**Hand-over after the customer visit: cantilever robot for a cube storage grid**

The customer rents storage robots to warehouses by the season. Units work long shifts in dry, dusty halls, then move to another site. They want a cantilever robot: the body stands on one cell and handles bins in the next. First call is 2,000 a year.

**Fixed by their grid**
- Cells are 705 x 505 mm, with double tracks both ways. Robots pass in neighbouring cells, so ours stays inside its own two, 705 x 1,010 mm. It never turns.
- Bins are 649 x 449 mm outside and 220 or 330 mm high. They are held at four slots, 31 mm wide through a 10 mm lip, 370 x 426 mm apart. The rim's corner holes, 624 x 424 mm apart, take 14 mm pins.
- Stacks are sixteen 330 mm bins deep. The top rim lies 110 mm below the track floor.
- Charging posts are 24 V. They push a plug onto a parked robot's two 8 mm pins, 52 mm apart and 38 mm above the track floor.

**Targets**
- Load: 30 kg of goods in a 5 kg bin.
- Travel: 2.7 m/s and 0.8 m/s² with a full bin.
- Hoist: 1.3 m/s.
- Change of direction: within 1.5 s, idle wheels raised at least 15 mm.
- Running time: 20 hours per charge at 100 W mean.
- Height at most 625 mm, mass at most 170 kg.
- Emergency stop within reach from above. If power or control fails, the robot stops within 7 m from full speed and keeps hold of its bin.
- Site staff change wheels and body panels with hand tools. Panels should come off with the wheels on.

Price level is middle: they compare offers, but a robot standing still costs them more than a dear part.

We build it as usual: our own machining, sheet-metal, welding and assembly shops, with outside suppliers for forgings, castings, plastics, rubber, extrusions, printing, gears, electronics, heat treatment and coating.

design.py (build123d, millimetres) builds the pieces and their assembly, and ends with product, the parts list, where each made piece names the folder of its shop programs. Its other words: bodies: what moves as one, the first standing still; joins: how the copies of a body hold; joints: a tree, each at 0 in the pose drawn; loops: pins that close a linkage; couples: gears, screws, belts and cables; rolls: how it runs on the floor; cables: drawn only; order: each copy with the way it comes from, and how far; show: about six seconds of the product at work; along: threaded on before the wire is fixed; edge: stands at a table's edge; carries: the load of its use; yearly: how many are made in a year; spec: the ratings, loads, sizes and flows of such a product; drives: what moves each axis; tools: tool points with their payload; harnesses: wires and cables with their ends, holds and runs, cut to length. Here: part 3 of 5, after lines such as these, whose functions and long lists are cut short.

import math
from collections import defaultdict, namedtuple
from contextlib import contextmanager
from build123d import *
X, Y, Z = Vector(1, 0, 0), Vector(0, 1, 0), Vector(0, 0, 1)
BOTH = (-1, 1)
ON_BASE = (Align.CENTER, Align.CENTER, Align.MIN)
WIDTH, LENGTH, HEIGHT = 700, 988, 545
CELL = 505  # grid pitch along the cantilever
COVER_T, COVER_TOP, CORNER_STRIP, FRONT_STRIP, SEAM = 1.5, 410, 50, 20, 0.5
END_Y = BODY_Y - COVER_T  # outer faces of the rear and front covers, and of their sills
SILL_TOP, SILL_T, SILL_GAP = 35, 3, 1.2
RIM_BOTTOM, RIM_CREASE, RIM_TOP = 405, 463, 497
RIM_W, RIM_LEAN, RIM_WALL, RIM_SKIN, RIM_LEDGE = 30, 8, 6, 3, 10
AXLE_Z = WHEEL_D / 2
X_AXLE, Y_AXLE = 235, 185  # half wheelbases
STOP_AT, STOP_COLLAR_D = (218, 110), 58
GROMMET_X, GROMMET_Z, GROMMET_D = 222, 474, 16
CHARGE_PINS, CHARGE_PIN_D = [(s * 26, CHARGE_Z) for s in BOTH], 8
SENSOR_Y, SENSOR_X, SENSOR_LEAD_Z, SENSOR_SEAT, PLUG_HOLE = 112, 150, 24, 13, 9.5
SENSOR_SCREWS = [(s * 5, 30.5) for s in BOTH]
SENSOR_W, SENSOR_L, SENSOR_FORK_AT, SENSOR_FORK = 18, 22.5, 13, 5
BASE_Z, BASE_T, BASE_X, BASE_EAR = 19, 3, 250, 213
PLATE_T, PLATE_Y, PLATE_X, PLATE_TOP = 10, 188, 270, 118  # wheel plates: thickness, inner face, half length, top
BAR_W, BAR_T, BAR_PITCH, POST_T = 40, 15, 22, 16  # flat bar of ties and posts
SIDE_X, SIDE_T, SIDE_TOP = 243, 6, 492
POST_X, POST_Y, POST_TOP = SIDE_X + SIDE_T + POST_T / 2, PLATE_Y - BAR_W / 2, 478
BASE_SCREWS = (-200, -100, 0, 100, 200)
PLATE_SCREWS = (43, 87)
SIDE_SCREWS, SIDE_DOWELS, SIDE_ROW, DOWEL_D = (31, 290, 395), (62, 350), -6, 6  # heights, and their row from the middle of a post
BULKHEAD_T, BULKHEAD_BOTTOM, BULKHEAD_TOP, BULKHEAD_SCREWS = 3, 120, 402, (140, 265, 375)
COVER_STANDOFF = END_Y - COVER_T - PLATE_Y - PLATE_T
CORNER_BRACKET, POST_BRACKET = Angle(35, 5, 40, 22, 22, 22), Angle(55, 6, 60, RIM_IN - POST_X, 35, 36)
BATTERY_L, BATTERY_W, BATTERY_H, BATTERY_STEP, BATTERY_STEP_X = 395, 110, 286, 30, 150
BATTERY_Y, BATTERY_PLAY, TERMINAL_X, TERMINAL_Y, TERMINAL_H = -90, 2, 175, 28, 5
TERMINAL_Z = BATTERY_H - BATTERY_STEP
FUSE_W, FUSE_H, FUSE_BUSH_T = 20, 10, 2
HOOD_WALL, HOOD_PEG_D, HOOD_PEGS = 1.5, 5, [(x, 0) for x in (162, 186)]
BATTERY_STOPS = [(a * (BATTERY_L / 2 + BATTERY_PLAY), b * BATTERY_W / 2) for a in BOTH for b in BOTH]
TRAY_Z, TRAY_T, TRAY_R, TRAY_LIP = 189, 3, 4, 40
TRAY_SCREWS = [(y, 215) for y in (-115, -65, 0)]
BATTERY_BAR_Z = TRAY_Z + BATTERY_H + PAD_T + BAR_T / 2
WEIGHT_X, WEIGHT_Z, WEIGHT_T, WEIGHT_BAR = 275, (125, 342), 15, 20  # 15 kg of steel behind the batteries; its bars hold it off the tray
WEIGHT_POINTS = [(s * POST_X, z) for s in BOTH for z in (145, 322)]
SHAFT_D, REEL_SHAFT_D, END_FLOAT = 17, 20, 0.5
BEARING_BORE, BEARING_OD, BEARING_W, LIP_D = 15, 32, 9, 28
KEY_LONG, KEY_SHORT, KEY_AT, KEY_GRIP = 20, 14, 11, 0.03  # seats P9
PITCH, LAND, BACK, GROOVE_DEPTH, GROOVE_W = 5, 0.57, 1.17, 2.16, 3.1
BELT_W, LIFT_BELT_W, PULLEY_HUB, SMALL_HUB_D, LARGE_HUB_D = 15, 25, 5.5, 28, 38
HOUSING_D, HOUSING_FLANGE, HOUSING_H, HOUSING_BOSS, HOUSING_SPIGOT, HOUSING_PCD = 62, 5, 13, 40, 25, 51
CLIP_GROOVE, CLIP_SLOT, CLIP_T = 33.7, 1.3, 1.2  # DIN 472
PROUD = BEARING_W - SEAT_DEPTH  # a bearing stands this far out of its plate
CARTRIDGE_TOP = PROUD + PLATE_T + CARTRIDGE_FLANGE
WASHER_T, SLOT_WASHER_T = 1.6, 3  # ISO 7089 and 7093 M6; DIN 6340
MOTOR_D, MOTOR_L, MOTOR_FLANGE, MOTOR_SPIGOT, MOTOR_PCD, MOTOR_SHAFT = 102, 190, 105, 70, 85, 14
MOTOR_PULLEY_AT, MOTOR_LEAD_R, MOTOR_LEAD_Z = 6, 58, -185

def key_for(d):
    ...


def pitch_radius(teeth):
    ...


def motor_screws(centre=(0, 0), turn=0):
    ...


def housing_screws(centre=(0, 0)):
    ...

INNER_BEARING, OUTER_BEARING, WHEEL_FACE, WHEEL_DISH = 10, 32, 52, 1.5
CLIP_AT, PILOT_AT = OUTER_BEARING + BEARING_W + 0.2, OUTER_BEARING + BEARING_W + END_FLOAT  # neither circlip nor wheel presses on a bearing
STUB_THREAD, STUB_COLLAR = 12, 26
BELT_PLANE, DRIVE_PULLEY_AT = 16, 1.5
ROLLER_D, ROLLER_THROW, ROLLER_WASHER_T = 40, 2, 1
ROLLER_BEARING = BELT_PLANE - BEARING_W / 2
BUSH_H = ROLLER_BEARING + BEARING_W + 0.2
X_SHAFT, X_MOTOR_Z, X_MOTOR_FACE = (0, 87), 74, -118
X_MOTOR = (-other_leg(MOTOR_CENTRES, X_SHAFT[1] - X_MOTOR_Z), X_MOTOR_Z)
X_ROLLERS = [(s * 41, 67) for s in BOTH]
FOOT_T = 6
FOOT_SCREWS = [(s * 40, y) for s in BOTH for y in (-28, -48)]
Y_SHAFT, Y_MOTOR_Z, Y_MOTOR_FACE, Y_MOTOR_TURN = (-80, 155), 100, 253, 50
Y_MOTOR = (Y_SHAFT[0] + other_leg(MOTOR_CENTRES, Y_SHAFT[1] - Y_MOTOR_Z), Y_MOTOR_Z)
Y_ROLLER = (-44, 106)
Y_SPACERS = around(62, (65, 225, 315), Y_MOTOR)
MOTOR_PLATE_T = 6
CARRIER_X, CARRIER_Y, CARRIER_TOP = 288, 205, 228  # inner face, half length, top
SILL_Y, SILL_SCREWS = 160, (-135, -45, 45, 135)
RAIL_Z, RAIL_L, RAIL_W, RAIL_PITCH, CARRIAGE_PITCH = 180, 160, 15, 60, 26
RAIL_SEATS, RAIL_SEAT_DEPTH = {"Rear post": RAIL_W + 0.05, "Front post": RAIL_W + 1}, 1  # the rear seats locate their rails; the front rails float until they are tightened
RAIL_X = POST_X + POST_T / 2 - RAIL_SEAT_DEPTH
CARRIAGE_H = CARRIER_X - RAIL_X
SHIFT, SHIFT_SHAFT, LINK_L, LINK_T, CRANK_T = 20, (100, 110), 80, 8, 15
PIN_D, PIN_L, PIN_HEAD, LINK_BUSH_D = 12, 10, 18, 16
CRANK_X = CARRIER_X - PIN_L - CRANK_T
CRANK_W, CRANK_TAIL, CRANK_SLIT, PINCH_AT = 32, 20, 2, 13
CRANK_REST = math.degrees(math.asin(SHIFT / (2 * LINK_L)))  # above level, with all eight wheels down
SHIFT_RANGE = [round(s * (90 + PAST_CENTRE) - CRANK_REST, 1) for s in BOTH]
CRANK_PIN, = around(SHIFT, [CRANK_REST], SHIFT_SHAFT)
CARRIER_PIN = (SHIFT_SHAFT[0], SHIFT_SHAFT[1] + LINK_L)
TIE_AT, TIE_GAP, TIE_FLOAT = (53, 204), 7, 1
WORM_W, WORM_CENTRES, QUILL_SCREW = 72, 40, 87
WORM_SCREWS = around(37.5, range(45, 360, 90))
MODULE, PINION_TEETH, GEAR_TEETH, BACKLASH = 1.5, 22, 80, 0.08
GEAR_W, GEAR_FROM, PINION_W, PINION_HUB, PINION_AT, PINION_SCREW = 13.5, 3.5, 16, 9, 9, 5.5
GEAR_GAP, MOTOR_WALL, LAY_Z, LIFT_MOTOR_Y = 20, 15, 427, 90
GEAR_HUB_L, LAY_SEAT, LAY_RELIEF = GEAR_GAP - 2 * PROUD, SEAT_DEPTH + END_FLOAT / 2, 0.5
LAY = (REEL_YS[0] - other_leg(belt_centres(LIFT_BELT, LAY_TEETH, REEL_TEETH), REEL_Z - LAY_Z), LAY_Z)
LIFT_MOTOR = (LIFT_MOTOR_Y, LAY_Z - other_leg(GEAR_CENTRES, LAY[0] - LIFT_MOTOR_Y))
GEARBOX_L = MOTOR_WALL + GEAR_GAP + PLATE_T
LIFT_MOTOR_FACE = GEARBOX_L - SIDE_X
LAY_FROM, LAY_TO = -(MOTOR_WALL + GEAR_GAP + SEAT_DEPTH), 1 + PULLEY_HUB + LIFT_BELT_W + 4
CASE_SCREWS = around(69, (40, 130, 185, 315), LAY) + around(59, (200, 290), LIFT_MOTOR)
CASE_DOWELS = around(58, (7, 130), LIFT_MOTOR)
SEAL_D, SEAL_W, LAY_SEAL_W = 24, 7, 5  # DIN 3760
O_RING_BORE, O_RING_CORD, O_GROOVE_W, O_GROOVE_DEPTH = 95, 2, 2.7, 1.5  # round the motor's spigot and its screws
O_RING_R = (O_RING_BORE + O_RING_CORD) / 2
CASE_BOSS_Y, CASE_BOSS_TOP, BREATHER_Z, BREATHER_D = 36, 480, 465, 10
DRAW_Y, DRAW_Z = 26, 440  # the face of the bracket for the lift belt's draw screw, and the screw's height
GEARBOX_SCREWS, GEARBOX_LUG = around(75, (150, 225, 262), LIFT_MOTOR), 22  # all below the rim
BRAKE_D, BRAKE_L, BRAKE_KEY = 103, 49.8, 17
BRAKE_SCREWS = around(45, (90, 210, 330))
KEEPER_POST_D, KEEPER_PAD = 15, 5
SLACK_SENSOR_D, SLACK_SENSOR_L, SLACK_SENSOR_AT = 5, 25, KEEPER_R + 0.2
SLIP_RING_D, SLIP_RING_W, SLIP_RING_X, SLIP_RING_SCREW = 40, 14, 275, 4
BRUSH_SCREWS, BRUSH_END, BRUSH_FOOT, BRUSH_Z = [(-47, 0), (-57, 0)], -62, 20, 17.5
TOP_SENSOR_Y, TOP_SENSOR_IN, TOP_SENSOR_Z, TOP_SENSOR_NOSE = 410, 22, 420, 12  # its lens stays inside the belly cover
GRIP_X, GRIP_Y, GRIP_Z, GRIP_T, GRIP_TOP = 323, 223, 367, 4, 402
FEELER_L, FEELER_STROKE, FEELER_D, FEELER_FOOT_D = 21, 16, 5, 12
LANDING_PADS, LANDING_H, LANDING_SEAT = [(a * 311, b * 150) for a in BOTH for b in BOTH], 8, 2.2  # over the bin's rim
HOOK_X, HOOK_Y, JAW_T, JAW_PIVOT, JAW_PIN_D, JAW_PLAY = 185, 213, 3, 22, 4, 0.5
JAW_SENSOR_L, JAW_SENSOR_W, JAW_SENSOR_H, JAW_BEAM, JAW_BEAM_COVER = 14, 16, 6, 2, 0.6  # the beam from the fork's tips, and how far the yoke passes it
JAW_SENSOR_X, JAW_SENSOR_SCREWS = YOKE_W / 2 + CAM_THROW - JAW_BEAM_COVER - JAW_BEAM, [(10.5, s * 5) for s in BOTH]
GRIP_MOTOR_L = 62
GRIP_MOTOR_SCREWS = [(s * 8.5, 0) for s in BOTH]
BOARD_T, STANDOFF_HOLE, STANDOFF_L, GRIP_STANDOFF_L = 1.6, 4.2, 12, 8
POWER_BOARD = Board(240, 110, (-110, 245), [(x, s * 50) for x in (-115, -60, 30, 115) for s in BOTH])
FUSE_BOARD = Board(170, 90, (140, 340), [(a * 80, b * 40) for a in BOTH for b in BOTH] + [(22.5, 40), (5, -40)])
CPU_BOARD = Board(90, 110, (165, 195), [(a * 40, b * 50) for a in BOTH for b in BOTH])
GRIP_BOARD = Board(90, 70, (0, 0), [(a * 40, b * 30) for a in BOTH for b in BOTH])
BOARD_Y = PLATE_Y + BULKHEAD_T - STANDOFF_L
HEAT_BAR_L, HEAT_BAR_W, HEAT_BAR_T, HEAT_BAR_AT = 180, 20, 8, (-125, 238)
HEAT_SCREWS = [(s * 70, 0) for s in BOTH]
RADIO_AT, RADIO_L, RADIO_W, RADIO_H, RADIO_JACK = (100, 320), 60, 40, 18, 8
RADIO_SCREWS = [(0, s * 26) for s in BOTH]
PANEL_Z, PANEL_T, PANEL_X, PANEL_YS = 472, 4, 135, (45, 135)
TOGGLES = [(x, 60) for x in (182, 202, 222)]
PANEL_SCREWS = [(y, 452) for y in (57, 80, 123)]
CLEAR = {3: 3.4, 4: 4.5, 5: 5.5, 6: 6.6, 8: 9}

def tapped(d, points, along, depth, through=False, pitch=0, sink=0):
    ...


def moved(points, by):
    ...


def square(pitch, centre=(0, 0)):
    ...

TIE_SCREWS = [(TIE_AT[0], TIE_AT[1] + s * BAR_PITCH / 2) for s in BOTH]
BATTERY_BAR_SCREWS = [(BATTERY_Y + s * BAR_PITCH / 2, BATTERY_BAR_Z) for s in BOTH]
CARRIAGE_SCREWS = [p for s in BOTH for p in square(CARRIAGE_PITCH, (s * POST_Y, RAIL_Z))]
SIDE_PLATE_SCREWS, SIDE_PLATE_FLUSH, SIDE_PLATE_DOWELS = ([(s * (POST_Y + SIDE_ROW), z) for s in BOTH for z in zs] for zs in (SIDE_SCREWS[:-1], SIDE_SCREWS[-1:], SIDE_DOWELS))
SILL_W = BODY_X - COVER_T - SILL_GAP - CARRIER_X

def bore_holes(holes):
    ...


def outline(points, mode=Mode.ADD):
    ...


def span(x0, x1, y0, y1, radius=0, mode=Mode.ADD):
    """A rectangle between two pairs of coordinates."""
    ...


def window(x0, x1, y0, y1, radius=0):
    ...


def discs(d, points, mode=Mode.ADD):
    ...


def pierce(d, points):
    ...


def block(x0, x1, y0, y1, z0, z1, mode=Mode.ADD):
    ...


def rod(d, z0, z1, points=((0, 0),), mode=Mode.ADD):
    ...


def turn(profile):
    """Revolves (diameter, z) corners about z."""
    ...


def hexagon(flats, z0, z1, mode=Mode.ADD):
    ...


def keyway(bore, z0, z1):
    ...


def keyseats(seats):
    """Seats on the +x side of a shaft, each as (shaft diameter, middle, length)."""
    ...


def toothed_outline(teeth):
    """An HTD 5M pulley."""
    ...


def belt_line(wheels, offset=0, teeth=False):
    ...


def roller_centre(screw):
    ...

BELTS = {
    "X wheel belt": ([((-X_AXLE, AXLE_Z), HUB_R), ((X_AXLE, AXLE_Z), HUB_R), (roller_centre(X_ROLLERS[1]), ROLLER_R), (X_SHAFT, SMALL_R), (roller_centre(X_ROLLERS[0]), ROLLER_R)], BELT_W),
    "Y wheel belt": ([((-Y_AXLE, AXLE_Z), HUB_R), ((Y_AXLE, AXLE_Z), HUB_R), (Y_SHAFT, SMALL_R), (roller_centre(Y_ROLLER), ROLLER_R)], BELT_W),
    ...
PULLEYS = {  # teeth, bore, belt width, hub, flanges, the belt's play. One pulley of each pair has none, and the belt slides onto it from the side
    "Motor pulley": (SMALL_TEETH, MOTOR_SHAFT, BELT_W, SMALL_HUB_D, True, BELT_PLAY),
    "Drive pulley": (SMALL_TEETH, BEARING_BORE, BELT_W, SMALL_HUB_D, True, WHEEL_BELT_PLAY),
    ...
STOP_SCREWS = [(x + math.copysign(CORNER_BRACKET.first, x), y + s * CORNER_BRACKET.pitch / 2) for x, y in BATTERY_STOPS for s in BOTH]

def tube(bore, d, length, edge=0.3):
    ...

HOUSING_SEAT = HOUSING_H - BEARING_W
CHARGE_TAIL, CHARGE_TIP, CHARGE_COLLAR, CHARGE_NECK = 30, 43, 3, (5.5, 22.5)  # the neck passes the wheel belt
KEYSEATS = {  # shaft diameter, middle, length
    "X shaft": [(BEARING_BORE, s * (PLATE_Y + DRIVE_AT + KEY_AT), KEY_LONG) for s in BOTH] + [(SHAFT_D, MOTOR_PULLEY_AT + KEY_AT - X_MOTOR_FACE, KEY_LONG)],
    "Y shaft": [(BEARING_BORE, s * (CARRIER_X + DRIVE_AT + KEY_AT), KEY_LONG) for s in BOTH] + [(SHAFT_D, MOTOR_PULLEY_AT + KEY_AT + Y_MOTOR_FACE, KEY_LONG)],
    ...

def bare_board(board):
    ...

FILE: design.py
def make_cpu_board():
    return bare_board(CPU_BOARD)


def make_gripper_board():
    return bare_board(GRIP_BOARD)


# Bought units
def make_servo_motor():
    """Its face lies on z = 0; the lead box stands on +x and the encoder at the rear."""
    with BuildPart() as motor:
        turn([
            (0, -MOTOR_L - 22), (46, -MOTOR_L - 22), (50, -MOTOR_L - 20), (50, -MOTOR_L), (MOTOR_D - 6, -MOTOR_L), (MOTOR_D, 3 - MOTOR_L), (MOTOR_D, -14), (MOTOR_FLANGE, -14),
            (MOTOR_FLANGE, 0), (MOTOR_SPIGOT - 0.02, 0), (MOTOR_SPIGOT - 0.02, 2), (MOTOR_SPIGOT - 1, 2.5), (MOTOR_SHAFT + 0.1, 2.5), (MOTOR_SHAFT + 0.1, -30), (0, -30),
        ])
        block(45, MOTOR_LEAD_R + 7, -15, 15, MOTOR_LEAD_Z, MOTOR_LEAD_Z + 40)
        rod(6, -13, 0, motor_screws(), Mode.SUBTRACT)
    return motor.part


def motor_rotor(length, seats):
    with BuildPart() as shaft:
        turn(moved(tube(0, MOTOR_SHAFT, length + 29.9, 0.5), (0, -29.9)))
        keyseats([(MOTOR_SHAFT, MOTOR_PULLEY_AT + KEY_AT, KEY_LONG), *seats])
    return shaft.part


def make_servo_rotor():
    return motor_rotor(30, [])


def make_lift_rotor():
    return motor_rotor(GEARBOX_L + 28, [(MOTOR_SHAFT, GEARBOX_L + BRAKE_KEY, KEY_SHORT)])


def make_brake():
    with BuildPart() as brake:
        turn([(31, 0), (BRAKE_D, 0), (BRAKE_D, 7), (99, 7), (99, 14), (BRAKE_D, 14), (BRAKE_D, BRAKE_L), (31, BRAKE_L), (31, 14.05), (81, 14.05), (81, 6.95), (31, 6.95)])
        rod(5.3, 0, BRAKE_L, BRAKE_SCREWS, Mode.SUBTRACT)
    return brake.part


def make_brake_disc():
    with BuildPart() as disc:
        turn([(MOTOR_SHAFT, 7), (79, 7), (79, 14), (30, 14), (30, 27), (MOTOR_SHAFT, 27)])
        keyway(MOTOR_SHAFT, 7, 27)
    return disc.part


def make_shift_motor():
    """A size 040 worm gearbox, with its motor toward -x and its encoder on the inner face."""
    with BuildPart() as unit:
        with BuildSketch():
            span(-50, 50, -WORM_CENTRES - 31, 50, 12)
        extrude(amount=WORM_W)
        rod(50, WORM_W, WORM_W + 10)
        with BuildSketch(Plane.YZ.offset(-45)):
            discs(70, [(-WORM_CENTRES, WORM_W / 2 + 2)])
        extrude(amount=-155)
        rod(30.1, 0, WORM_W + 10, mode=Mode.SUBTRACT)
        rod(6, 0, 13, WORM_SCREWS, Mode.SUBTRACT)
    return unit.part


def make_shift_quill():
    with BuildPart() as quill:
        turn(moved(tube(SHAFT_D, 30, QUILL_SCREW + 4), (0, 1)))
        keyway(SHAFT_D, 0, QUILL_SCREW + 5)
        bore_holes(tapped(5, [(0, 15, QUILL_SCREW)], -Y, 7.5, True))
    return quill.part


def make_gripper_motor():
    with BuildPart() as motor:
        turn([(0, -GRIP_MOTOR_L), (24.4, -GRIP_MOTOR_L), (24.4, -23), (25, -23), (25, 0), (7, 0), (7, 2.5), (4.1, 2.5), (4.1, -8), (0, -8)])
        rod(3, -6, 0, GRIP_MOTOR_SCREWS, Mode.SUBTRACT)
    return motor.part


def make_gripper_rotor():
    with BuildPart() as shaft:
        rod(3.98, -7.9, 13)
        block(1.5, 3, -2, 2, 3.5, 13, Mode.SUBTRACT)
    return shaft.part


def make_pulley(teeth, bore, width, hub, flanged, play):
    end, flange = PULLEY_HUB + width + play + 2, 2 * pitch_radius(teeth) + 3.5
    with BuildPart() as pulley:
        with BuildSketch(Plane.XY.offset(PULLEY_HUB)):
            outline(toothed_outline(teeth))
        extrude(amount=end - PULLEY_HUB)
        rod(hub, 0, PULLEY_HUB)
        if flanged:
            rod(flange, PULLEY_HUB, PULLEY_HUB + 1)
            rod(flange, end - 1, end)
        Hole(bore / 2 + 0.01)
        keyway(bore, 0, end)
        bore_holes(tapped(4, [(hub / 2, 0, PULLEY_HUB / 2)], -X, (hub - bore) / 2, True))
    return pulley.part


def make_belt(wheels, width):
    with BuildPart() as belt:
        extrude(Pos(0, 0, -width / 2) * Face(belt_line(wheels, BACK), [belt_line(wheels, -LAND, teeth=True)]), width, dir=Z)
    return belt.part


RAIL_H, RAIL_SINK, CARRIAGE_THREAD = 12.5, 5.3, 7


def make_rail():
    with BuildPart() as rail:
        Box(RAIL_L, RAIL_W, RAIL_H, align=ON_BASE)
        for s in BOTH:
            block(-RAIL_L / 2, RAIL_L / 2, s * 5.5, s * 7.5, 6.5, 9.5, Mode.SUBTRACT)
        with Locations((0, 0, RAIL_H)), GridLocations(RAIL_PITCH, 1, 3, 1):
            CounterBoreHole(CLEAR[4] / 2, 3.75, RAIL_SINK)
    return rail.part


def make_carriage():
    with BuildPart() as carriage:
        block(-19.75, 19.75, -17, 17, 5.8, CARRIAGE_H)
        block(-28.5, 28.5, -16.5, 16.5, 5.8, CARRIAGE_H - 1)
        block(-29, 29, -7.55, 7.55, 0, RAIL_H + 0.05, Mode.SUBTRACT)
        for s in BOTH:
            block(-28.5, 28.5, s * 5.55, s * 7.55, 6.55, 9.45)
        rod(4, CARRIAGE_H - CARRIAGE_THREAD, CARRIAGE_H, square(CARRIAGE_PITCH), Mode.SUBTRACT)
    return carriage.part


def make_battery():
    step = TERMINAL_Z - TERMINAL_H
    with BuildPart() as battery:
        Box(BATTERY_L, BATTERY_W, BATTERY_H, align=ON_BASE)
        fillet(battery.edges(), 5)
        block(BATTERY_STEP_X, BATTERY_L, -BATTERY_W, BATTERY_W, step, BATTERY_H, Mode.SUBTRACT)
        terminals = [(TERMINAL_X, s * TERMINAL_Y) for s in BOTH]
        rod(16, step, TERMINAL_Z, terminals)
        rod(6, TERMINAL_Z - 14, BATTERY_H, terminals, Mode.SUBTRACT)
        rod(HOOD_PEG_D, step - 7, step, HOOD_PEGS, Mode.SUBTRACT)
    return battery.part


def make_terminal_cover():
    """It plugs onto the battery, with a wall between the poles and a notch for each lead."""
    step, end, half = TERMINAL_Z - TERMINAL_H, BATTERY_L / 2, BATTERY_W / 2 - 5
    with BuildPart() as hood:
        block(BATTERY_STEP_X + SEAM, end, -half, half, step, BATTERY_H - 2)
        fillet(hood.edges().group_by(Axis.Z)[-1], HOOD_WALL)
        for s in BOTH:
            block(BATTERY_STEP_X, end - HOOD_WALL, s * 3, s * (half - HOOD_WALL), step, BATTERY_H - 2 - HOOD_WALL, Mode.SUBTRACT)
            block(TERMINAL_X, end, s * TERMINAL_Y - 5.5, s * TERMINAL_Y + 5.5, step, TERMINAL_Z + 10 + FUSE_H * (s > 0), Mode.SUBTRACT)
        rod(HOOD_PEG_D, step - 6, step, HOOD_PEGS)
    return hood.part


def make_terminal_fuse():
    """It lies between the plus terminal and its lug."""
    with BuildPart() as fuse:
        with BuildSketch():
            RectangleRounded(FUSE_W, FUSE_W, 3)
            pierce(8.1, [(0, 0)])
        extrude(amount=FUSE_H)
    return fuse.part


def make_fuse_bush():
    """It keeps the terminal's screw off the fused lug."""
    with BuildPart() as bush:
        turn([(6.1, -8), (8, -8), (8, 0), (14, 0), (14, FUSE_BUSH_T), (6.1, FUSE_BUSH_T)])
    return bush.part


STOP_COLLAR_TOP = RIM_TOP + 23 - PANEL_Z


def make_stop_switch():
    """Its yellow collar stands up through the lid."""
    lid = RIM_TOP - PANEL_Z
    with BuildPart() as switch:
        turn([
            (0, -10), (22, -10), (22, 0), (38, 0), (38, lid - 4), (STOP_COLLAR_D, lid - 3), (STOP_COLLAR_D, lid + 1),
            (40, lid + 9), (37, STOP_COLLAR_TOP), (20.1, STOP_COLLAR_TOP), (20.1, lid), (0, lid),
        ])
    return switch.part


def make_stop_contacts():
    with BuildPart() as contacts:
        rod(30, -14, -PANEL_T)
        block(-15, 15, -20, 20, -40, -14)
        rod(22, -12, 0, mode=Mode.SUBTRACT)
    return contacts.part


def make_stop_button():
    with BuildPart() as button:
        rod(32, 4, 19)
        fillet(button.edges().sort_by(Axis.Z)[-1], 9)
        rod(34, 4, 8)
        rod(20, -15, 4)
        rod(12, 18.5, 19, mode=Mode.SUBTRACT)
    return button.part


def make_toggle_switch():
    with BuildPart() as switch:
        block(-4, 4, -6.5, 6.5, -PANEL_T - 12, -PANEL_T)
        rod(6, -PANEL_T, 5)
        rod(3, 5, 15)
    return switch.part


def make_toggle_nut():
    with BuildPart() as nut:
        hexagon(9, 0, 2)
        Hole(3)
    return nut.part


def make_antenna():
    with BuildPart() as antenna:
        turn([(0, -6), (10, -6), (10, 0), (20, 0), (20, 5), (17, 5), (17, 8), (12, 8), (9.5, HEIGHT - RIM_TOP), (0, HEIGHT - RIM_TOP)])
        fillet(antenna.edges().sort_by(Axis.Z)[-1], 1.5)
    return antenna.part


def make_radio():
    with BuildPart() as radio:
        Box(RADIO_L, RADIO_W, RADIO_H, align=ON_BASE)
        fillet(radio.edges().filter_by(Axis.Z), 3)
        with BuildSketch():
            RectangleRounded(24, RADIO_W + 24, 4)
            pierce(CLEAR[4], RADIO_SCREWS)
        extrude(amount=2)
        with BuildSketch(Plane.YZ.offset(-RADIO_L / 2)):  # SMA jack
            discs(6.35, [(0, RADIO_H / 2)])
        extrude(amount=-RADIO_JACK)
        block(RADIO_L / 2 - 5, RADIO_L / 2, -5, 5, RADIO_H / 2 - 2.4, RADIO_H / 2 + 2.4, Mode.SUBTRACT)  # JST PH socket
    return radio.part


def make_blanking_plug():
    with BuildPart() as plug:
        turn([(0, -5), (10, -5), (10, 0), (13, 0), (12, 1), (0, 1)])
    return plug.part


def make_track_sensor():
    """Its nose reaches over the track. The lens in the fork looks down and back at the track's wall, which stops at each crossing."""
    bottom = SILL_TOP - SENSOR_W
    with BuildPart() as sensor:
        block(-SENSOR_W / 2, SENSOR_W / 2, bottom, SILL_TOP, 0, SENSOR_L)
        fillet(sensor.edges().group_by(Axis.Z)[-1], 3)
        with BuildSketch(Plane.YZ):
            outline([(bottom, SENSOR_FORK_AT - SENSOR_FORK), (bottom + SENSOR_FORK, SENSOR_FORK_AT), (bottom, SENSOR_FORK_AT + SENSOR_FORK)])
        extrude(amount=SENSOR_W, both=True, mode=Mode.SUBTRACT)
        with BuildSketch(Plane((0, bottom + SENSOR_FORK / 2, SENSOR_FORK_AT + SENSOR_FORK / 2), z_dir=-Y - Z)):  # lens
            Circle(2.5)
        extrude(amount=-0.5, mode=Mode.SUBTRACT)
        with Locations(*[(*p, SENSOR_L) for p in SENSOR_SCREWS]):
            CounterBoreHole(CLEAR[3] / 2, 3, SENSOR_L - SENSOR_SEAT)
    return sensor.part


def make_top_sensor():
    with BuildPart() as sensor:
        rod(8, -TOP_SENSOR_NOSE, 18)
        hexagon(13, 3, 7)
    return sensor.part


def make_bin_switch():
    """Its body ends flush with the plate's underside."""
    with BuildPart() as switch:
        rod(8, 0, GRIP_T)
        hexagon(12, GRIP_T, GRIP_T + 26)
        rod(FEELER_D + 0.1, 0, FEELER_STROKE + 11, mode=Mode.SUBTRACT)
    return switch.part


def make_bin_feeler():
    """It trips its switch 11 before the landing pads meet the bin, and has 3 of its stroke left then."""
    with BuildPart() as feeler:
        rod(FEELER_FOOT_D, -FEELER_L, -FEELER_STROKE)
        fillet(feeler.edges().sort_by(Axis.Z)[0], 3)
        rod(FEELER_D, -FEELER_STROKE, 10)
    return feeler.part


def make_landing_pad():
    with BuildPart() as pad:
        turn([(3.3, 0), (15, 0), (12.5, -LANDING_H), (6.8, -LANDING_H), (6.8, -LANDING_SEAT), (8.4, -LANDING_SEAT), (8.4, 1 - LANDING_SEAT), (3.3, 1 - LANDING_SEAT)])
        fillet(pad.edges().filter_by(GeomType.CIRCLE).group_by(Axis.Z)[0].sort_by(SortBy.RADIUS)[-1], 0.9)
    return pad.part


def make_landing_pad_washer():
    """It is moulded into the pad."""
    with BuildPart() as washer:
        turn([(3.3, -LANDING_SEAT), (8.4, -LANDING_SEAT), (8.4, 1 - LANDING_SEAT), (3.3, 1 - LANDING_SEAT)])
    return washer.part


def make_jaw_sensor():
    """Its fork opens toward -x."""
    with BuildPart() as sensor:
        with BuildSketch():
            span(0, JAW_SENSOR_L, -JAW_SENSOR_W / 2, JAW_SENSOR_W / 2, 1)
            window(-1, 6, -3, 3)
            pierce(3.2, JAW_SENSOR_SCREWS)
        extrude(amount=JAW_SENSOR_H)
    return sensor.part

def make_slack_sensor():
    """Its face lies on z = 0."""
    with BuildPart() as sensor:
        rod(SLACK_SENSOR_D, 0, SLACK_SENSOR_L)
        hexagon(7, KEEPER_PAD - 0.3, KEEPER_PAD + 2.2)
    return sensor.part


def make_breather():
    with BuildPart() as plug:
        rod(BREATHER_D, -7, 0)
        hexagon(14, 0, 5)
        rod(11, 5, 11)
        rod(4, -7, 9, mode=Mode.SUBTRACT)
        with Locations((0, 0, 7.5)):
            Cylinder(0.75, 12, rotation=(0, 90, 0), mode=Mode.SUBTRACT)
    return plug.part


def make_o_ring():
    with BuildPart() as ring:
        Torus(O_RING_R, O_RING_CORD / 2)
    return ring.part


def make_brush_holder():
    """It stands on the rim's wall, with the reel shaft on its z axis."""
    with BuildPart() as holder:
        block(BRUSH_END, -35, -8, 8, 0, BRUSH_FOOT)
        block(-39, -SLIP_RING_D / 2 - 3, -8, 8, BRUSH_Z - 5, BRUSH_Z + 5)
        block(-34, -20, -4.5, 4.5, BRUSH_Z - 3, BRUSH_Z + 3, Mode.SUBTRACT)
        rod(CLEAR[4], 0, BRUSH_FOOT, BRUSH_SCREWS, Mode.SUBTRACT)
    return holder.part


def make_brush():
    with BuildPart() as brush:
        block(-34, -15, -4.5, 4.5, BRUSH_Z - 3, BRUSH_Z + 3)
        rod(SLIP_RING_D, 0, 2 * BRUSH_Z, mode=Mode.SUBTRACT)
    return brush.part


def make_grommet():
    with BuildPart() as grommet:
        turn([(12, 2), (20, 2), (20, 0), (GROMMET_D, 0), (GROMMET_D, -RIM_WALL), (17.5, -RIM_WALL), (15, -RIM_WALL - 2), (12, -RIM_WALL - 2)])
    return grommet.part


def make_gap_pad():
    with BuildPart() as pad:
        Box(HEAT_BAR_L, HEAT_BAR_W, PLATE_Y - BOARD_Y - HEAT_BAR_T, align=ON_BASE)
    return pad.part


MOUNT_H, MOUNT_FLOOR = 5, 1.5


def make_tie_mount():
    """A saddle on one screw. The bundle lies along x."""
    with BuildPart() as mount:
        Box(13, 9, MOUNT_H, align=ON_BASE)
        block(-2.5, 2.5, -5, 5, MOUNT_H - 2.5, MOUNT_H - 1, Mode.SUBTRACT)
        with Locations((0, 0, MOUNT_H)):
            CounterBoreHole(CLEAR[3] / 2, 3.1, MOUNT_H - MOUNT_FLOOR)
    return mount.part


# Standard parts
CAP_HEAD = {3: (5.5, 2.5), 4: (7, 3), 5: (8.5, 4), 6: (10, 5)}  # ISO 4762: head, key
BUTTON_HEAD = {3: (5.7, 2), 4: (7.6, 2.5), 5: (9.5, 3), 6: (10.5, 4)}  # ISO 7380


def shank(d, length):
    return [(0, -length), (0.8 * d, -length), (d, 0.1 * d - length)]


def make_cap_screw(d, length):
    head, key = CAP_HEAD[d]
    with BuildPart() as screw:
        turn(shank(d, length) + [(d, 0), (head, 0), (head, 0.9 * d), (head - 0.2 * d, d), (0, d)])
        hexagon(key, 0.45 * d, d, Mode.SUBTRACT)
    return screw.part


def make_button_screw(d, length):
    head, key = BUTTON_HEAD[d]
    with BuildPart() as screw:
        turn(shank(d, length) + [(d, 0), (head, 0), (head, 0.1 * d), (0.8 * head, 0.37 * d), (0.48 * head, 0.55 * d), (0, 0.55 * d)])
        hexagon(key, 0.15 * d, d, Mode.SUBTRACT)
    return screw.part


def make_countersunk_screw(d, length):
    with BuildPart() as screw:
        turn(shank(d, length) + [(d, -0.62 * d), (2.24 * d, 0), (0, 0)])
        hexagon(0.6 * d, -0.45 * d, 0, Mode.SUBTRACT)
    return screw.part


def make_flange_screw(d, length):
    with BuildPart() as screw:
        turn(shank(d, length) + [(d, 0), (2.36 * d, 0), (2.36 * d, 1), (1.5 * d, 2), (0, 2)])
        hexagon(1.6 * d, 1, 1.08 * d)
    return screw.part


def make_set_screw(d, length):
    with BuildPart() as screw:
        turn(shank(d, length) + [(d, 0), (0, 0)])
        hexagon(d / 2, -length / 2, 0, Mode.SUBTRACT)
    return screw.part


def shoulder_screw(d, length, thread, thread_l, head, head_h):
    """The shoulder seats on z = 0."""
    with BuildPart() as screw:
        turn(shank(thread, thread_l) + [(thread, 0), (d - 0.04, 0), (d - 0.04, length), (head, length), (head, length + head_h), (0, length + head_h)])
        hexagon(d / 2, length + head_h / 3, length + head_h, Mode.SUBTRACT)
    return screw.part


def make_link_pin():
    return shoulder_screw(PIN_D, PIN_L, 10, 13, PIN_HEAD, 8)


def make_jaw_pin():
    return shoulder_screw(JAW_PIN_D, JAW_T + 2 * JAW_PLAY, 3, 4, 7, 3)


def make_ring(bore, d, length):
    with BuildPart() as ring:
        rod(d, 0, length)
        Hole(bore / 2)
    return ring.part


def make_key(d, length):
    with BuildPart() as key:
        with BuildSketch():
            SlotOverall(length, key_for(d).w)
        extrude(amount=key_for(d).w)
    return key.part


def make_dowel(length):
    with BuildPart() as dowel:
        turn(tube(0, DOWEL_D, length, 0.6))
    return dowel.part


def make_clinch_nut():
    with BuildPart() as nut:
        turn([(3, -0.9), (STANDOFF_HOLE, -0.9), (STANDOFF_HOLE, 0), (6.3, 0), (6.3, 1.5), (3, 1.5)])
    return nut.part


def make_circlip():
    with BuildPart() as clip:
        with BuildSketch():
            discs(17.8, [(0, 0.4)])
            span(-5, 5, -9, -4, 1)
            pierce(14.3, [(0, 0)])
            window(-1.6, 1.6, -12, 0)
            pierce(1.4, [(s * 3.3, -7.8) for s in BOTH])
        extrude(amount=1)
    return clip.part


def make_bore_circlip():
    with BuildPart() as clip:
        with BuildSketch():
            Circle(CLIP_GROOVE / 2)
            pierce(28.6, [(0, -0.6)])
            discs(4.6, [(s * 5.8, -12.7) for s in BOTH])
            window(-3.3, 3.3, -20, 0)
            pierce(2.5, [(s * 5.8, -12.7) for s in BOTH])
        extrude(amount=CLIP_T)
    return clip.part


def make_lock_nut():
    with BuildPart() as nut:
        hexagon(8, 0, 4.7)
        rod(7, 4.7, 6.2)
        Hole(2.5)
    return nut.part


def make_axle_nut():
    with BuildPart() as nut:
        rod(26, 0, 2)
        hexagon(18, 2, 12)
        Hole(STUB_THREAD / 2)
    return nut.part


def make_terminal_nut():
    with BuildPart() as nut:
        hexagon(10, 0, 5.2)
        Hole(3)
    return nut.part


def make_cover_standoff():
    with BuildPart() as standoff:
        hexagon(7, 0, COVER_STANDOFF)
        rod(4, -8, 0)
        rod(4, COVER_STANDOFF - 10, COVER_STANDOFF, mode=Mode.SUBTRACT)
    return standoff.part


# Assembly. Each copy is listed once, at its step: its place, its body and the way it comes in.
places, bodies = defaultdict(list), defaultdict(list)
order, joins, joints, couples, loops, tapes, x_tyres = [], [], [], [], [], [], []
benches, named = [order], {}


def frame(origin, z=Z, x=None):
    return Plane(origin, x_dir=x, z_dir=z).location


def way_of(place, direction=Z):
    return (place * Pos(direction)).position - place.position


def numbers(vector):
    return [round(v, 4) + 0.0 for v in Vector(vector)]


def fit(piece, place, body="frame"):
    places[piece].append(place)
    copy = f"{piece}-{len(places[piece])}"
    bodies[body].append(copy)
    return copy


def step(copies, way, travel=60):
    """way is a direction, or a route."""
    how = way if isinstance(way, dict) else {"from": numbers(way), "travel": travel}
    benches[-1].append({"put": copies, **how} if benches[-1] else {"put": copies})


def route(*moves):
    return {"path": [numbers(move) for move in moves]}


def swung(face, angle):
    """A cover's route: its lower edge swings out, then it drops from the rim's slot."""
    out = face.normalized()
    return {"turn": {"at": numbers(face + Z * RIM_BOTTOM), "axis": numbers(out.cross(Z)), "angle": angle}, **route(out - Z * 10, out * 80)}


def put(piece, place, body="frame", way=None, travel=60, **held):
    """One copy, brought in along its own z unless a way is given; press=, glue= name what it is joined to."""
    copy = fit(piece, place, body)
    step([copy], way_of(place) if way is None else way, travel)
    joins.extend([copy, other, how] for how, other in held.items())
    return copy


def put_unit(fixed, moving, place, on, moves, way, travel=60):
    pair = [fit(fixed, place, on), fit(moving, place, moves)]
    step(pair, way, travel)
    return pair


def put_round(piece, place, body="frame", how="threaded"):
    copy = fit(piece, place, body)
    benches[-1].append({"put": [copy], "in_place": how})  # an endless belt is looped over its shaft's end first, and laid on its pulleys here
    return copy


def screws(piece, face, points, lift=0, body="frame", under=False, clear=25):
    """Screws with their heads at lift along the face's z; under: they point the other way. All but those on terminals and in plastic get thread locker."""
    copies = [fit(piece, face * Pos(x, y, lift) * Rot(180 * under, 0, 0), body) for x, y in points]
    step(copies, way_of(face) * (-1 if under else 1), int(piece.rpartition("x")[2]) + clear)
    return copies


def washered(piece, washer, thickness, face, points, body="frame", under=False):
    """Screws, each on a washer that lies on the face."""
    step([fit(washer, face * Pos(x, y, -thickness * under), body) for x, y in points], way_of(face) * (-1 if under else 1), 20)
    screws(piece, face, points, -thickness if under else thickness, body, under)


@contextmanager
def group(name, way, travel=60):
    benches.append([])
    yield
    steps = benches.pop()
    benches[-1].append({"group": name, "steps": steps})
    step(["@" + name], way, travel)


def hinge(name, on, place, axis=None, **more):
    joints.append({"name": name, "type": "hinge", "on": on, "moves": name, "at": numbers(place.position), "axis": numbers(way_of(place) if axis is None else axis), **more})


def belted(follows, drive, follower, driver, belt, **more):
    couples.append({"follows": follows, "drive": drive, "between": [follower, driver], "belt": belt, **more})


def put_bearing(place, inner_body, outer_body, way, shaft=None, seat=None):
    inner, outer = put_unit("Bearing inner ring", "Bearing outer ring", place, inner_body, outer_body, way)
    joins.extend([ring, other, "press"] for ring, other in ((inner, shaft), (outer, seat)) if other)
    return inner, outer


def put_shaft_bearing(face, shaft, turns, body):
    """Against the shaft's shoulder; face is the inner one of the plate that will carry it."""
    put_bearing(face * Pos(0, 0, -PROUD), turns, body, way_of(face), shaft)


def put_cartridge(face, body):
    place = face * Pos(0, 0, -PROUD)
    put("Bearing cartridge", place, body)
    screws("Button screw M4x10", place, housing_screws(), CARTRIDGE_TOP, body)


def radial(place, r, z, angle=0):
    """On a hub or shaft, with z pointing away from its axis."""
    return place * Rot(0, 0, angle) * frame((r, 0, z), X, Z)


def put_key(place, d, z, length, shaft, body):
    return put("Reel key" if d == REEL_SHAFT_D else f"Key {length}", radial(place, d / 2 - key_for(d).sink, z), body, travel=8, press=shaft)


def lock_key(place, d, z, body):
    put("Set screw M4x5", radial(place, d / 2 - key_for(d).sink + key_for(d).w + 5, z), body, travel=8)


def put_pulley(piece, place, shaft, body, way=None, travel=60):
    bore = PULLEYS[piece][1]
    put_key(place, bore, KEY_AT, KEY_LONG, shaft, body)
    pulley = put(piece, place, body, way, travel)
    lock_key(place, bore, PULLEY_HUB / 2, body)
    return pulley


def put_belt(piece, first, second, body="frame"):
    """Round two pulleys whose hubs start at these places."""
    middle = PULLEY_HUB + 2 + BELTS[piece][1] / 2
    return put_round(piece, frame(first.position, way_of(first), second.position - first.position) * Pos(0, 0, middle), body)


def across(x, point=(0, 0), side=1):
    """A plane at x, in which points are (y, z) if side is 1."""
    return frame((x, *point), X * side, Y)


def facing_rear(y, point=(0, 0)):
    """A plane at y, in which points are (x, z)."""
    return frame((point[0], y, point[1]), -Y, X)


def side_screws(piece, side, x, points, body="frame", inside=False):
    return screws(piece, across(side * x), points, body=body, under=(side < 0) != inside)


def put_bracket(piece, angle, corner, first, second, way, screwed, body="frame"):
    """An angle with its legs along first and second; screwed names the screws of each leg."""
    place = frame(corner, first.cross(second), first)
    put(piece, place, body, way, 40)
    for leg, screw in enumerate(screwed):
        if screw:
            bracket_screws(screw, angle, place, leg, body)
    return place


def bracket_screws(piece, angle, place, leg, body="frame", **more):
    face = place * (frame((0, angle.second, 0), X, Z) if leg else frame((angle.first, 0, 0), Y, Z))
    screws(piece, face, [(s * angle.pitch / 2, 0) for s in BOTH], angle.t, body, **more)


def put_axle(place, body):
    put("Stub axle", place, body)
    put("Axle nut", place * Pos(0, 0, -PLATE_T) * Rot(180, 0, 0), body, travel=20)
    return place


def put_hub(name, place, on, axis):
    out = way_of(place)
    with group(name, out, 60):
        hub = put("Wheel hub", place, name)
        put_bearing(place * Pos(0, 0, INNER_BEARING), on, name, out, seat=hub)
        put("Bearing spacer", place * Pos(0, 0, INNER_BEARING + BEARING_W), name)
        put_bearing(place * Pos(0, 0, OUTER_BEARING), on, name, out, seat=hub)
    put("Circlip", place * Pos(0, 0, CLIP_AT), on, travel=20)
    hinge(name, on, place * Pos(0, 0, (INNER_BEARING + CLIP_AT) / 2), axis)
    hubs[name] = place
    return hub


def put_roller(name, screw, centre, out, on, axis):
    place = frame(centre, out, screw - centre)
    seat = place * Pos(0, 0, ROLLER_BEARING)
    with group(name, out, 40):
        roller = put("Roller", seat, name)
        put_bearing(seat, on, name, -out, seat=roller)
        put("Bore circlip", seat * Rot(180, 0, 0), name, travel=20)
        put("Roller bush", place, on, -out)
    put("Roller washer", place * Pos(ROLLER_THROW, 0, BUSH_H), on)
    screws("Button screw M6x30", place, [(ROLLER_THROW, 0)], BUSH_H + ROLLER_WASHER_T, on)
    hinge(name, on, place * Pos(0, 0, BELT_PLANE), axis)
    return roller


def put_wheel_belt(axis, where, face, out, shaft, on):
    """One side's two hubs, drive pulley, rollers and belt. face is the outside of its plate."""
    shaft_at, rollers, about = (X_SHAFT, X_ROLLERS, Y) if axis == "x" else (Y_SHAFT, [Y_ROLLER], -X)
    drive = frame((face * Pos(shaft_at)).position + out * DRIVE_PULLEY_AT, out, Z)
    pulley = put_pulley("Drive pulley", drive, shaft, f"{axis} shaft")
    wheels, idlers = {}, {}
    for k, place in enumerate(axles[where]):
        name = f"{where} wheel {k + 1}" if f"{axis} travel" in hubs else f"{axis} travel"
        wheels[name] = put_hub(name, place, on, about)
    for k, screw in enumerate(rollers):
        name = f"{where} roller {k + 1}"
        idlers[name] = put_roller(name, (face * Pos(screw)).position, (face * Pos(roller_centre(screw))).position, out, on, about)
    belt = put_round(f"{axis.upper()} wheel belt", Pos(out * BELT_PLANE) * face, on)
    for name, hub in wheels.items():
        if name.endswith("travel"):
            belted(f"{axis} shaft", name, pulley, hub, belt)
        else:
            belted(name, f"{axis} shaft", hub, pulley, belt)
    for name, roller in idlers.items():
        belted(name, f"{axis} shaft", roller, pulley, belt, crossed=True)


def put_standoffs(piece, board, place, sheet, body="frame"):
    copies = [fit(piece, place * Pos(point), body) for point in board.holes]
    step(copies, -way_of(place), 20)
    joins.extend([copy, sheet, "press"] for copy in copies)


def put_board(piece, board, place, body="frame"):
    put(piece, place, body)
    return screws("Button screw M3x6", place, board.holes, BOARD_T, body)[-1]


def put_sensor(place, body="frame"):
    put("Track sensor", place, body)
    screws("Cap screw M3x16", place, SENSOR_SCREWS, SENSOR_SEAT, body)


axles, hubs = {}, {}
END_PLATES = {"rear": facing_rear(-PLATE_Y), "front": Rot(0, 0, 180) * facing_rear(-PLATE_Y)}
SIDES = {"right": 1, "left": -1}
BOARDS = {"Power board": POWER_BOARD, "Fuse board": FUSE_BOARD, "CPU board": CPU_BOARD}
GRIPPER = Pos(0, CELL, 0)
LUG_T, CHARGE_LUG = 1, CHARGE_COLLAR + 5.2  # a ring terminal's tongue, and its place between a charge pin's nuts


def build_x_drive():
    put("Base", Pos())
    large = frame((0, X_MOTOR_FACE - MOTOR_PULLEY_AT, X_SHAFT[1]), -Y, Z)
    with group("x axles", Z, 120):
        shaft = put("X shaft", frame((0, 0, X_SHAFT[1]), -Y, Z), "x shaft")
        driven = put_pulley("Shaft pulley", large, shaft, "x shaft", travel=120)
        for where, place in END_PLATES.items():
            put_shaft_bearing(place * Pos(X_SHAFT), shaft, "x shaft", "frame")
            put("Wheel plate", place)
            put_cartridge(place * Pos(X_SHAFT), "frame")
            axles[where] = [put_axle(place * Pos(s * X_AXLE, AXLE_Z, PLATE_T), "frame") for s in BOTH]
    screws("Button screw M5x12", Pos(), [(x, s * (PLATE_Y + PLATE_T / 2)) for x in BASE_SCREWS for s in BOTH], BASE_Z - BASE_T, under=True)
    for piece in ("Base-1", "Wheel plate-2"):
        put_mounts(piece)
    motor = frame((X_MOTOR[0], X_MOTOR_FACE, X_MOTOR_Z), -Y, Z)
    small = motor * Pos(0, 0, MOTOR_PULLEY_AT)
    foot = Pos(X_MOTOR[0], X_MOTOR_FACE, 0)
    with group("x motor", Z, 150):
        put("Motor foot", foot)
        named["x motor"] = put_unit("Servo motor", "Servo rotor", motor, "frame", "x rotor", Y)
        screws("Button screw M6x16", motor, motor_screws(), FOOT_T)
        driver = put_pulley("Motor pulley", small, named["x motor"][1], "x rotor")
    washered("Button screw M6x12", "Large washer", WASHER_T, foot * Pos(0, 0, BASE_Z - BASE_T), FOOT_SCREWS, under=True)
    belted("x rotor", "x shaft", driver, driven, put_belt("Motor belt", small, large))
    hinge("x shaft", "frame", large, Y)
    hinge("x rotor", "frame", motor, Y)


def build_frame():
    for piece, side, x in (("Left side plate", -1, -SIDE_X - SIDE_T), ("Right side plate", 1, SIDE_X)):
        with group(piece.lower(), X * side, 60):  # each side is dowelled together, and its front rail is set parallel to the rear one, on the bench
            plate = put(piece, across(x))
            posts = {end: put(name, frame((side * POST_X, end * POST_Y, 0), Z, X * end), way=X * side) for name, end in zip(RAIL_SEATS, BOTH)}
            for y, z in SIDE_PLATE_DOWELS:
                put("Dowel 20", across(side * SIDE_X, (y, z), side), way=X * -side, travel=30, press=posts[math.copysign(1, y)])
            side_screws("Button screw M6x16", side, SIDE_X, SIDE_PLATE_SCREWS, inside=True)
            side_screws("Countersunk screw M6x16", side, SIDE_X, SIDE_PLATE_FLUSH, inside=True)
            for end in BOTH:
                rail = frame((side * RAIL_X, end * POST_Y, RAIL_Z), X * side, Z)
                put("Rail", rail)
                screws("Cap screw M4x16", rail, [(k * RAIL_PITCH, 0) for k in (-1, 0, 1)], RAIL_H - RAIL_SINK)
                put("Carriage", rail, "carriers", Z, 120)
            put_mounts(plate)
        for end, place in zip(BOTH, END_PLATES.values()):
            screws("Cap screw M6x20", place, [(-end * side * POST_X, z) for z in PLATE_SCREWS], PLATE_T)
    put_mounts("Front post-2")
    for where, place in END_PLATES.items():
        put_wheel_belt("x", where, place * Pos(0, 0, PLATE_T), way_of(place), "X shaft-1", "frame")
    put_sensor(frame((SENSOR_X, END_Y, 0), Y, -X))


def build_charge_pins():
    for x, z in CHARGE_PINS:
        inside, outside = frame((x, -PLATE_Y, z), Y, X), facing_rear(-PLATE_Y - PLATE_T, (x, z))
        for place in (inside, outside):
            put("Charge bush", place, travel=15)
        put("Charge pin", outside * Pos(0, 0, CHARGE_COLLAR), travel=70)
        for lift in (CHARGE_COLLAR, CHARGE_LUG + LUG_T):
            put("Terminal nut", inside * Pos(0, 0, lift), travel=18)


def build_track_shift():
    axis = across(0, SHIFT_SHAFT) * Rot(0, 0, CRANK_REST)
    named["shift motor"] = [fit("Shift motor", across(-SIDE_X, SHIFT_SHAFT)), fit("Shift quill", axis * Pos(0, 0, -SIDE_X), "track shift")]
    step(named["shift motor"], Z, 470)
    side_screws("Button screw M6x16", -1, SIDE_X + SIDE_T, moved(WORM_SCREWS, SHIFT_SHAFT))  # tightened once the shaft lies in both its bearings and has centred the gearbox
    with group("shift shaft", -X, 560):
        shaft = put("Shift shaft", axis, "track shift")
        for seat in KEYSEATS["Shift shaft"][2:]:
            put_key(axis, *seat, shaft, "track shift")
    put("Set screw M5x8", radial(axis, SHAFT_D / 2 + 8, QUILL_SCREW - SIDE_X, 90), "track shift", travel=12)
    hinge("track shift", "frame", axis, range=SHIFT_RANGE)
    for where, side in SIDES.items():
        out, wall = X * side, across(side * (SIDE_X + SIDE_T), SHIFT_SHAFT, side)
        put("Bearing housing", wall)
        screws("Cap screw M5x10", wall, housing_screws(), HOUSING_FLANGE)
        put_bearing(wall * Pos(0, 0, HOUSING_SEAT), "track shift", "frame", out, shaft)
        put("Shim", wall * Pos(0, 0, HOUSING_H), "track shift")
        crank = axis * Pos(0, 0, side * (CRANK_X + CRANK_T / 2) - CRANK_T / 2)
        put_key(crank, BEARING_BORE, CRANK_T / 2, KEY_SHORT, shaft, "track shift")
        put("Crank", crank, "track shift", out, clamp=shaft)
        screws("Cap screw M6x30", crank * frame((-PINCH_AT, CRANK_W / 2, CRANK_T / 2), Y, X), [(0, 0)], body="track shift")
        x, link = side * (CARRIER_X - (PIN_L + LINK_T) / 2), f"{where} link"
        place = frame((x, *CRANK_PIN), out, Vector(0, *CARRIER_PIN) - Vector(0, *CRANK_PIN))
        with group(link, out, 40):
            eye = put("Link", place, link)
            for along in (0, LINK_L):
                put("Link bush", place * Pos(along, 0, 0), link, press=eye)
        put("Link pin", across(side * (CARRIER_X - PIN_L), CRANK_PIN, side), "track shift")
        hinge(link, "track shift", place * Pos(0, 0, LINK_T / 2), X)
        loops.append({"between": [link, "carriers"], "at": numbers((side * (CARRIER_X - PIN_L / 2), *CARRIER_PIN)), "axis": [1, 0, 0]})


def put_carrier(where, side):
    put("Carrier", across(CARRIER_X if side > 0 else -CARRIER_X - PLATE_T), "carriers")
    axles[where] = [put_axle(across(side * (CARRIER_X + PLATE_T), (s * Y_AXLE, AXLE_Z), side), "carriers") for s in BOTH]
    place = frame((side * CARRIER_X, 0, 0), Z, X * side)
    put(f"{where.capitalize()} sill", place, "carriers", -Z)
    screws("Button screw M4x10", place, [(PLATE_T / 2, y) for y in SILL_SCREWS], BASE_Z - SILL_T, "carriers", under=True)
    put_cartridge(across(side * CARRIER_X, Y_SHAFT, side), "carriers")


def build_y_drive():
    outside = CARRIER_X + PLATE_T
    motor = across(Y_MOTOR_FACE, Y_MOTOR) * Rot(0, 0, Y_MOTOR_TURN)
    small, large = motor * Pos(0, 0, MOTOR_PULLEY_AT), frame((Y_MOTOR_FACE + MOTOR_PULLEY_AT, *Y_SHAFT), X, Z)
    with group("right carrier", X, 620):
        put_carrier("right", 1)
        put_sensor(across(CARRIER_X + SILL_W, (SENSOR_Y, 0)), "carriers")
        put_mounts("Carrier-1", "carriers")
        with group("y shaft", -X, 60):
            shaft = put("Y shaft", frame((0, *Y_SHAFT), X, Z), "y shaft")
            driven = put_pulley("Shaft pulley", large, shaft, "y shaft", X, 80)
            for side in BOTH:
                put_shaft_bearing(across(side * CARRIER_X, Y_SHAFT, side), shaft, "y shaft", "carriers")
        with group("y motor", -X, 60):
            put("Motor plate", across(Y_MOTOR_FACE), "carriers")
            named["y motor"] = put_unit("Servo motor", "Servo rotor", motor, "carriers", "y rotor", -X)
            screws("Button screw M6x16", motor, motor_screws(), MOTOR_PLATE_T, "carriers")
            driver = put_pulley("Motor pulley", small, named["y motor"][1], "y rotor")
        belted("y rotor", "y shaft", driver, driven, put_belt("Motor belt", small, large, "carriers"))
        for point in Y_SPACERS:
            put("Motor spacer", across(Y_MOTOR_FACE + MOTOR_PLATE_T, point), "carriers", Z if point[1] > Y_MOTOR_Z else -Z)
            washered("Cap screw M6x50", "Slot washer", SLOT_WASHER_T, across(outside), [point], "carriers")
        put("Tie bar", facing_rear(TIE_AT[0], (0, TIE_AT[1])), "carriers", -X)
        side_screws("Cap screw M6x25", 1, outside, TIE_SCREWS, "carriers")
    side_screws("Cap screw M4x16", 1, outside, CARRIAGE_SCREWS, "carriers")
    put_mounts("Tie bar-1", "carriers")
    with group("left carrier", -X, 80):
        put_carrier("left", -1)
        bracket = put_bracket("Tie bracket", CORNER_BRACKET, (-CARRIER_X, TIE_AT[0] - BAR_T / 2, TIE_AT[1]), X, -Y, X, [None, "Cap screw M5x12"], "carriers")
    side_screws("Cap screw M4x16", -1, outside, CARRIAGE_SCREWS, "carriers")
    bracket_screws("Flange screw M6x16", CORNER_BRACKET, bracket, 0, "carriers")  # tightened last, after the carriers have been run up and down
    joints.append({"name": "carriers", "type": "slide", "on": "frame", "moves": "carriers", "at": [CARRIER_X - CARRIAGE_H / 2, POST_Y, RAIL_Z], "axis": [0, 0, 1],
                   "range": [-SHIFT - 0.2, SHIFT + 0.2]})  # below 0 the Y wheels stay on the track and the body rises
    hinge("y shaft", "carriers", large, -X)
    hinge("y rotor", "carriers", motor, -X)
    for where, side in SIDES.items():
        put("Link pin", across(side * CARRIER_X, CARRIER_PIN, -side), "carriers", travel=90)
        put_wheel_belt("y", where, across(side * outside), X * side, shaft, "carriers")


def build_lift_gearbox():
    motor = across(LIFT_MOTOR_FACE, LIFT_MOTOR)
    mesh = Vector(0, *LAY) - Vector(0, *LIFT_MOTOR)
    rotor = frame(motor.position, -X, mesh) * Rot(0, 0, 180 / PINION_TEETH)
    lay = frame((LIFT_MOTOR_FACE, *LAY), X, mesh)
    brake = frame((-SIDE_X, *LIFT_MOTOR), -X, -Y)
    gear = lay * Pos(0, 0, -MOTOR_WALL - PROUD) * Rot(180, 0, 0)
    with group("lift gearbox", X, 70):
        plate = put("Gearbox motor plate", across(LIFT_MOTOR_FACE - MOTOR_WALL))
        put("O-ring", motor * Pos(0, 0, -O_GROOVE_DEPTH / 2), travel=20)
        with group("lift motor", X, 90):
            named["lift motor"] = [fit("Lift motor", frame(motor.position, -X, Z)), fit("Lift rotor", rotor, "lift rotor")]
            step(named["lift motor"], X)
            put_key(rotor, MOTOR_SHAFT, MOTOR_PULLEY_AT + KEY_AT, KEY_LONG, "Lift rotor-1", "lift rotor")
            put("Pinion", rotor * Pos(0, 0, PINION_AT), "lift rotor", travel=80)
            lock_key(rotor, MOTOR_SHAFT, PINION_AT + PINION_SCREW, "lift rotor")
        screws("Button screw M6x25", motor, motor_screws(), -MOTOR_WALL, under=True)
        with group("lay shaft", -X, 80):
            shaft = put("Lay shaft", lay, "lay shaft")
            put_key(lay, *KEYSEATS["Lay shaft"][0], shaft, "lay shaft")
            put("Gear", gear, "lay shaft")
            for face in (gear * Rot(180, 0, 0), gear * Pos(0, 0, GEAR_HUB_L)):
                put("Shim", face * Pos(0, 0, -1), "lay shaft")
                put_bearing(face, "lay shaft", "frame", way_of(face), shaft)
        for point in CASE_DOWELS:
            put("Dowel 45", across(-SIDE_X, point), way=-X, press=plate)
        put("Gearbox case", across(PLATE_T - SIDE_X), way=-X)
        with group("brake plate", -X):
            cover = put("Gearbox brake plate", across(-SIDE_X))
            put("Shaft seal", across(PLATE_T - SIDE_X - SEAL_W, LIFT_MOTOR), press=cover)
        washered("Cap screw M6x45", "Washer", WASHER_T, across(LIFT_MOTOR_FACE), CASE_SCREWS)
        put("Lay shaft seal", lay * Pos(0, 0, -LAY_SEAL_W), press=plate)
        put("Breather", facing_rear(CASE_BOSS_Y, (PLATE_T + GEAR_GAP / 2 - SIDE_X, BREATHER_Z)), travel=20)
        put_key(rotor, MOTOR_SHAFT, GEARBOX_L + BRAKE_KEY, KEY_SHORT, "Lift rotor-1", "lift rotor")
        step([fit("Brake", brake), fit("Brake disc", rotor * Pos(0, 0, GEARBOX_L), "lift rotor")], -X)
        screws("Cap screw M5x60", brake, BRAKE_SCREWS, BRAKE_L)
        put_pulley("Lay pulley", lay * Pos(0, 0, LAY_TO) * Rot(180, 0, 0), shaft, "lay shaft", X)
    washered("Cap screw M6x20", "Slot washer", SLOT_WASHER_T, across(-SIDE_X - SIDE_T), GEARBOX_SCREWS, under=True)  # tightened once the draw screw has set the lift belt
    put_bracket("Corner bracket", CORNER_BRACKET, (-SIDE_X, DRAW_Y, DRAW_Z - CORNER_BRACKET.pitch / 2), -Y, X, X, ["Cap screw M5x12"])
    hinge("lay shaft", "frame", gear, -X)
    hinge("lift rotor", "frame", rotor, -X)
    couples.append({"follows": "lift rotor", "drive": "lay shaft", "ratio": -GEAR_TEETH / PINION_TEETH, "between": ["Pinion-1", "Gear-1"]})


def build_electrics():
    with group("bulkhead", Y, 80):
        sheet = put("Bulkhead", Pos())
        for board in BOARDS.values():
            put_standoffs("Board standoff", board, facing_rear(PLATE_Y + BULKHEAD_T, board.at), sheet)
        place = facing_rear(PLATE_Y, HEAT_BAR_AT)
        bar = put("Heat bar", place)
        screws("Button screw M4x10", place, HEAT_SCREWS, -BULKHEAD_T, under=True)
        put("Gap pad", place * Pos(0, 0, HEAT_BAR_T), glue=bar)
        put_mounts(sheet)
        for piece, board in BOARDS.items():
            put_board(piece, board, facing_rear(BOARD_Y, board.at))
    screws("Button screw M5x12", facing_rear(PLATE_Y + BULKHEAD_T), [(s * POST_X, z) for s in BOTH for z in BULKHEAD_SCREWS], under=True)
    with group("control panel", Z, 90):
        panel = put("Control panel", Pos())
        stop = Pos(*STOP_AT, PANEL_Z)
        step([fit("Stop switch", stop), fit("Stop button", stop * Pos(0, 0, STOP_COLLAR_TOP), "stop button")], Z)
        put("Stop contacts", stop, way=-Z)
        put_mounts(panel)
        for point in TOGGLES:
            put("Toggle switch", Pos(*point, PANEL_Z), way=-Z)
            put("Toggle nut", Pos(*point, PANEL_Z))
    side_screws("Button screw M4x10", 1, SIDE_X + SIDE_T, PANEL_SCREWS)
    place = across(SIDE_X, RADIO_AT, -1)
    put("Radio", place)
    last = screws("Button screw M4x8", place, RADIO_SCREWS, 2)[-1]
    wire_drives(last)
    wire_boards(last)
    joints.append({"name": "stop button", "type": "slide", "on": "frame", "moves": "stop button", "at": [*STOP_AT, PANEL_Z + STOP_COLLAR_TOP], "axis": [0, 0, -1],
                   "range": [0, 4], "holds_by": ["Stop switch-1", "Stop button-1"]})  # it latches, and a twist frees it

def build_batteries():
    tray = Pos(0, BATTERY_Y, TRAY_Z)
    with group("battery tray", -Y, 260):
        put("Battery tray", tray)
        for x, y in BATTERY_STOPS:
            put_bracket("Corner bracket", CORNER_BRACKET, (x, BATTERY_Y + y, TRAY_Z), X * math.copysign(1, x), Z, Z, ["Cap screw M5x16"])
        step([fit("Lock nut", tray * Pos(x, y, -TRAY_T) * Rot(180, 0, 0)) for x, y in STOP_SCREWS], -Z, 20)
    for side in BOTH:
        side_screws("Button screw M5x10", side, SIDE_X - TRAY_T, TRAY_SCREWS, inside=True)
    for s in BOTH:
        place = Pos(0, BATTERY_Y + s * BATTERY_W / 2, TRAY_Z)
        put("Battery", place, travel=320)
        minus, plus = (place * Pos(TERMINAL_X, b * TERMINAL_Y, TERMINAL_Z) for b in BOTH)
        put("Terminal fuse", plus)
        put("Fuse bush", plus * Pos(0, 0, FUSE_H + LUG_T))
        named["terminals", s] = screws("Cap screw M6x12", minus, [(0, 0)], LUG_T) + screws("Cap screw M6x25", plus, [(0, 0)], FUSE_H + LUG_T + FUSE_BUSH_T)
    wire_batteries(named["terminals", 1][-1])
    for k, place in enumerate(places["Battery"], 1):
        put("Terminal cover", place, press=f"Battery-{k}")
    with group("battery bar", Z, 60):
        bar = put("Battery bar", Pos(0, BATTERY_Y, BATTERY_BAR_Z))
        put("Battery pad", Pos(0, BATTERY_Y, TRAY_Z + BATTERY_H), way=-Z, glue=bar)
    for side in BOTH:
        side_screws("Cap screw M6x20", side, SIDE_X + SIDE_T, BATTERY_BAR_SCREWS)
    posts = facing_rear(-PLATE_Y)
    put("Counterweight", posts)
    screws("Countersunk screw M6x45", posts, WEIGHT_POINTS, WEIGHT_BAR + WEIGHT_T)
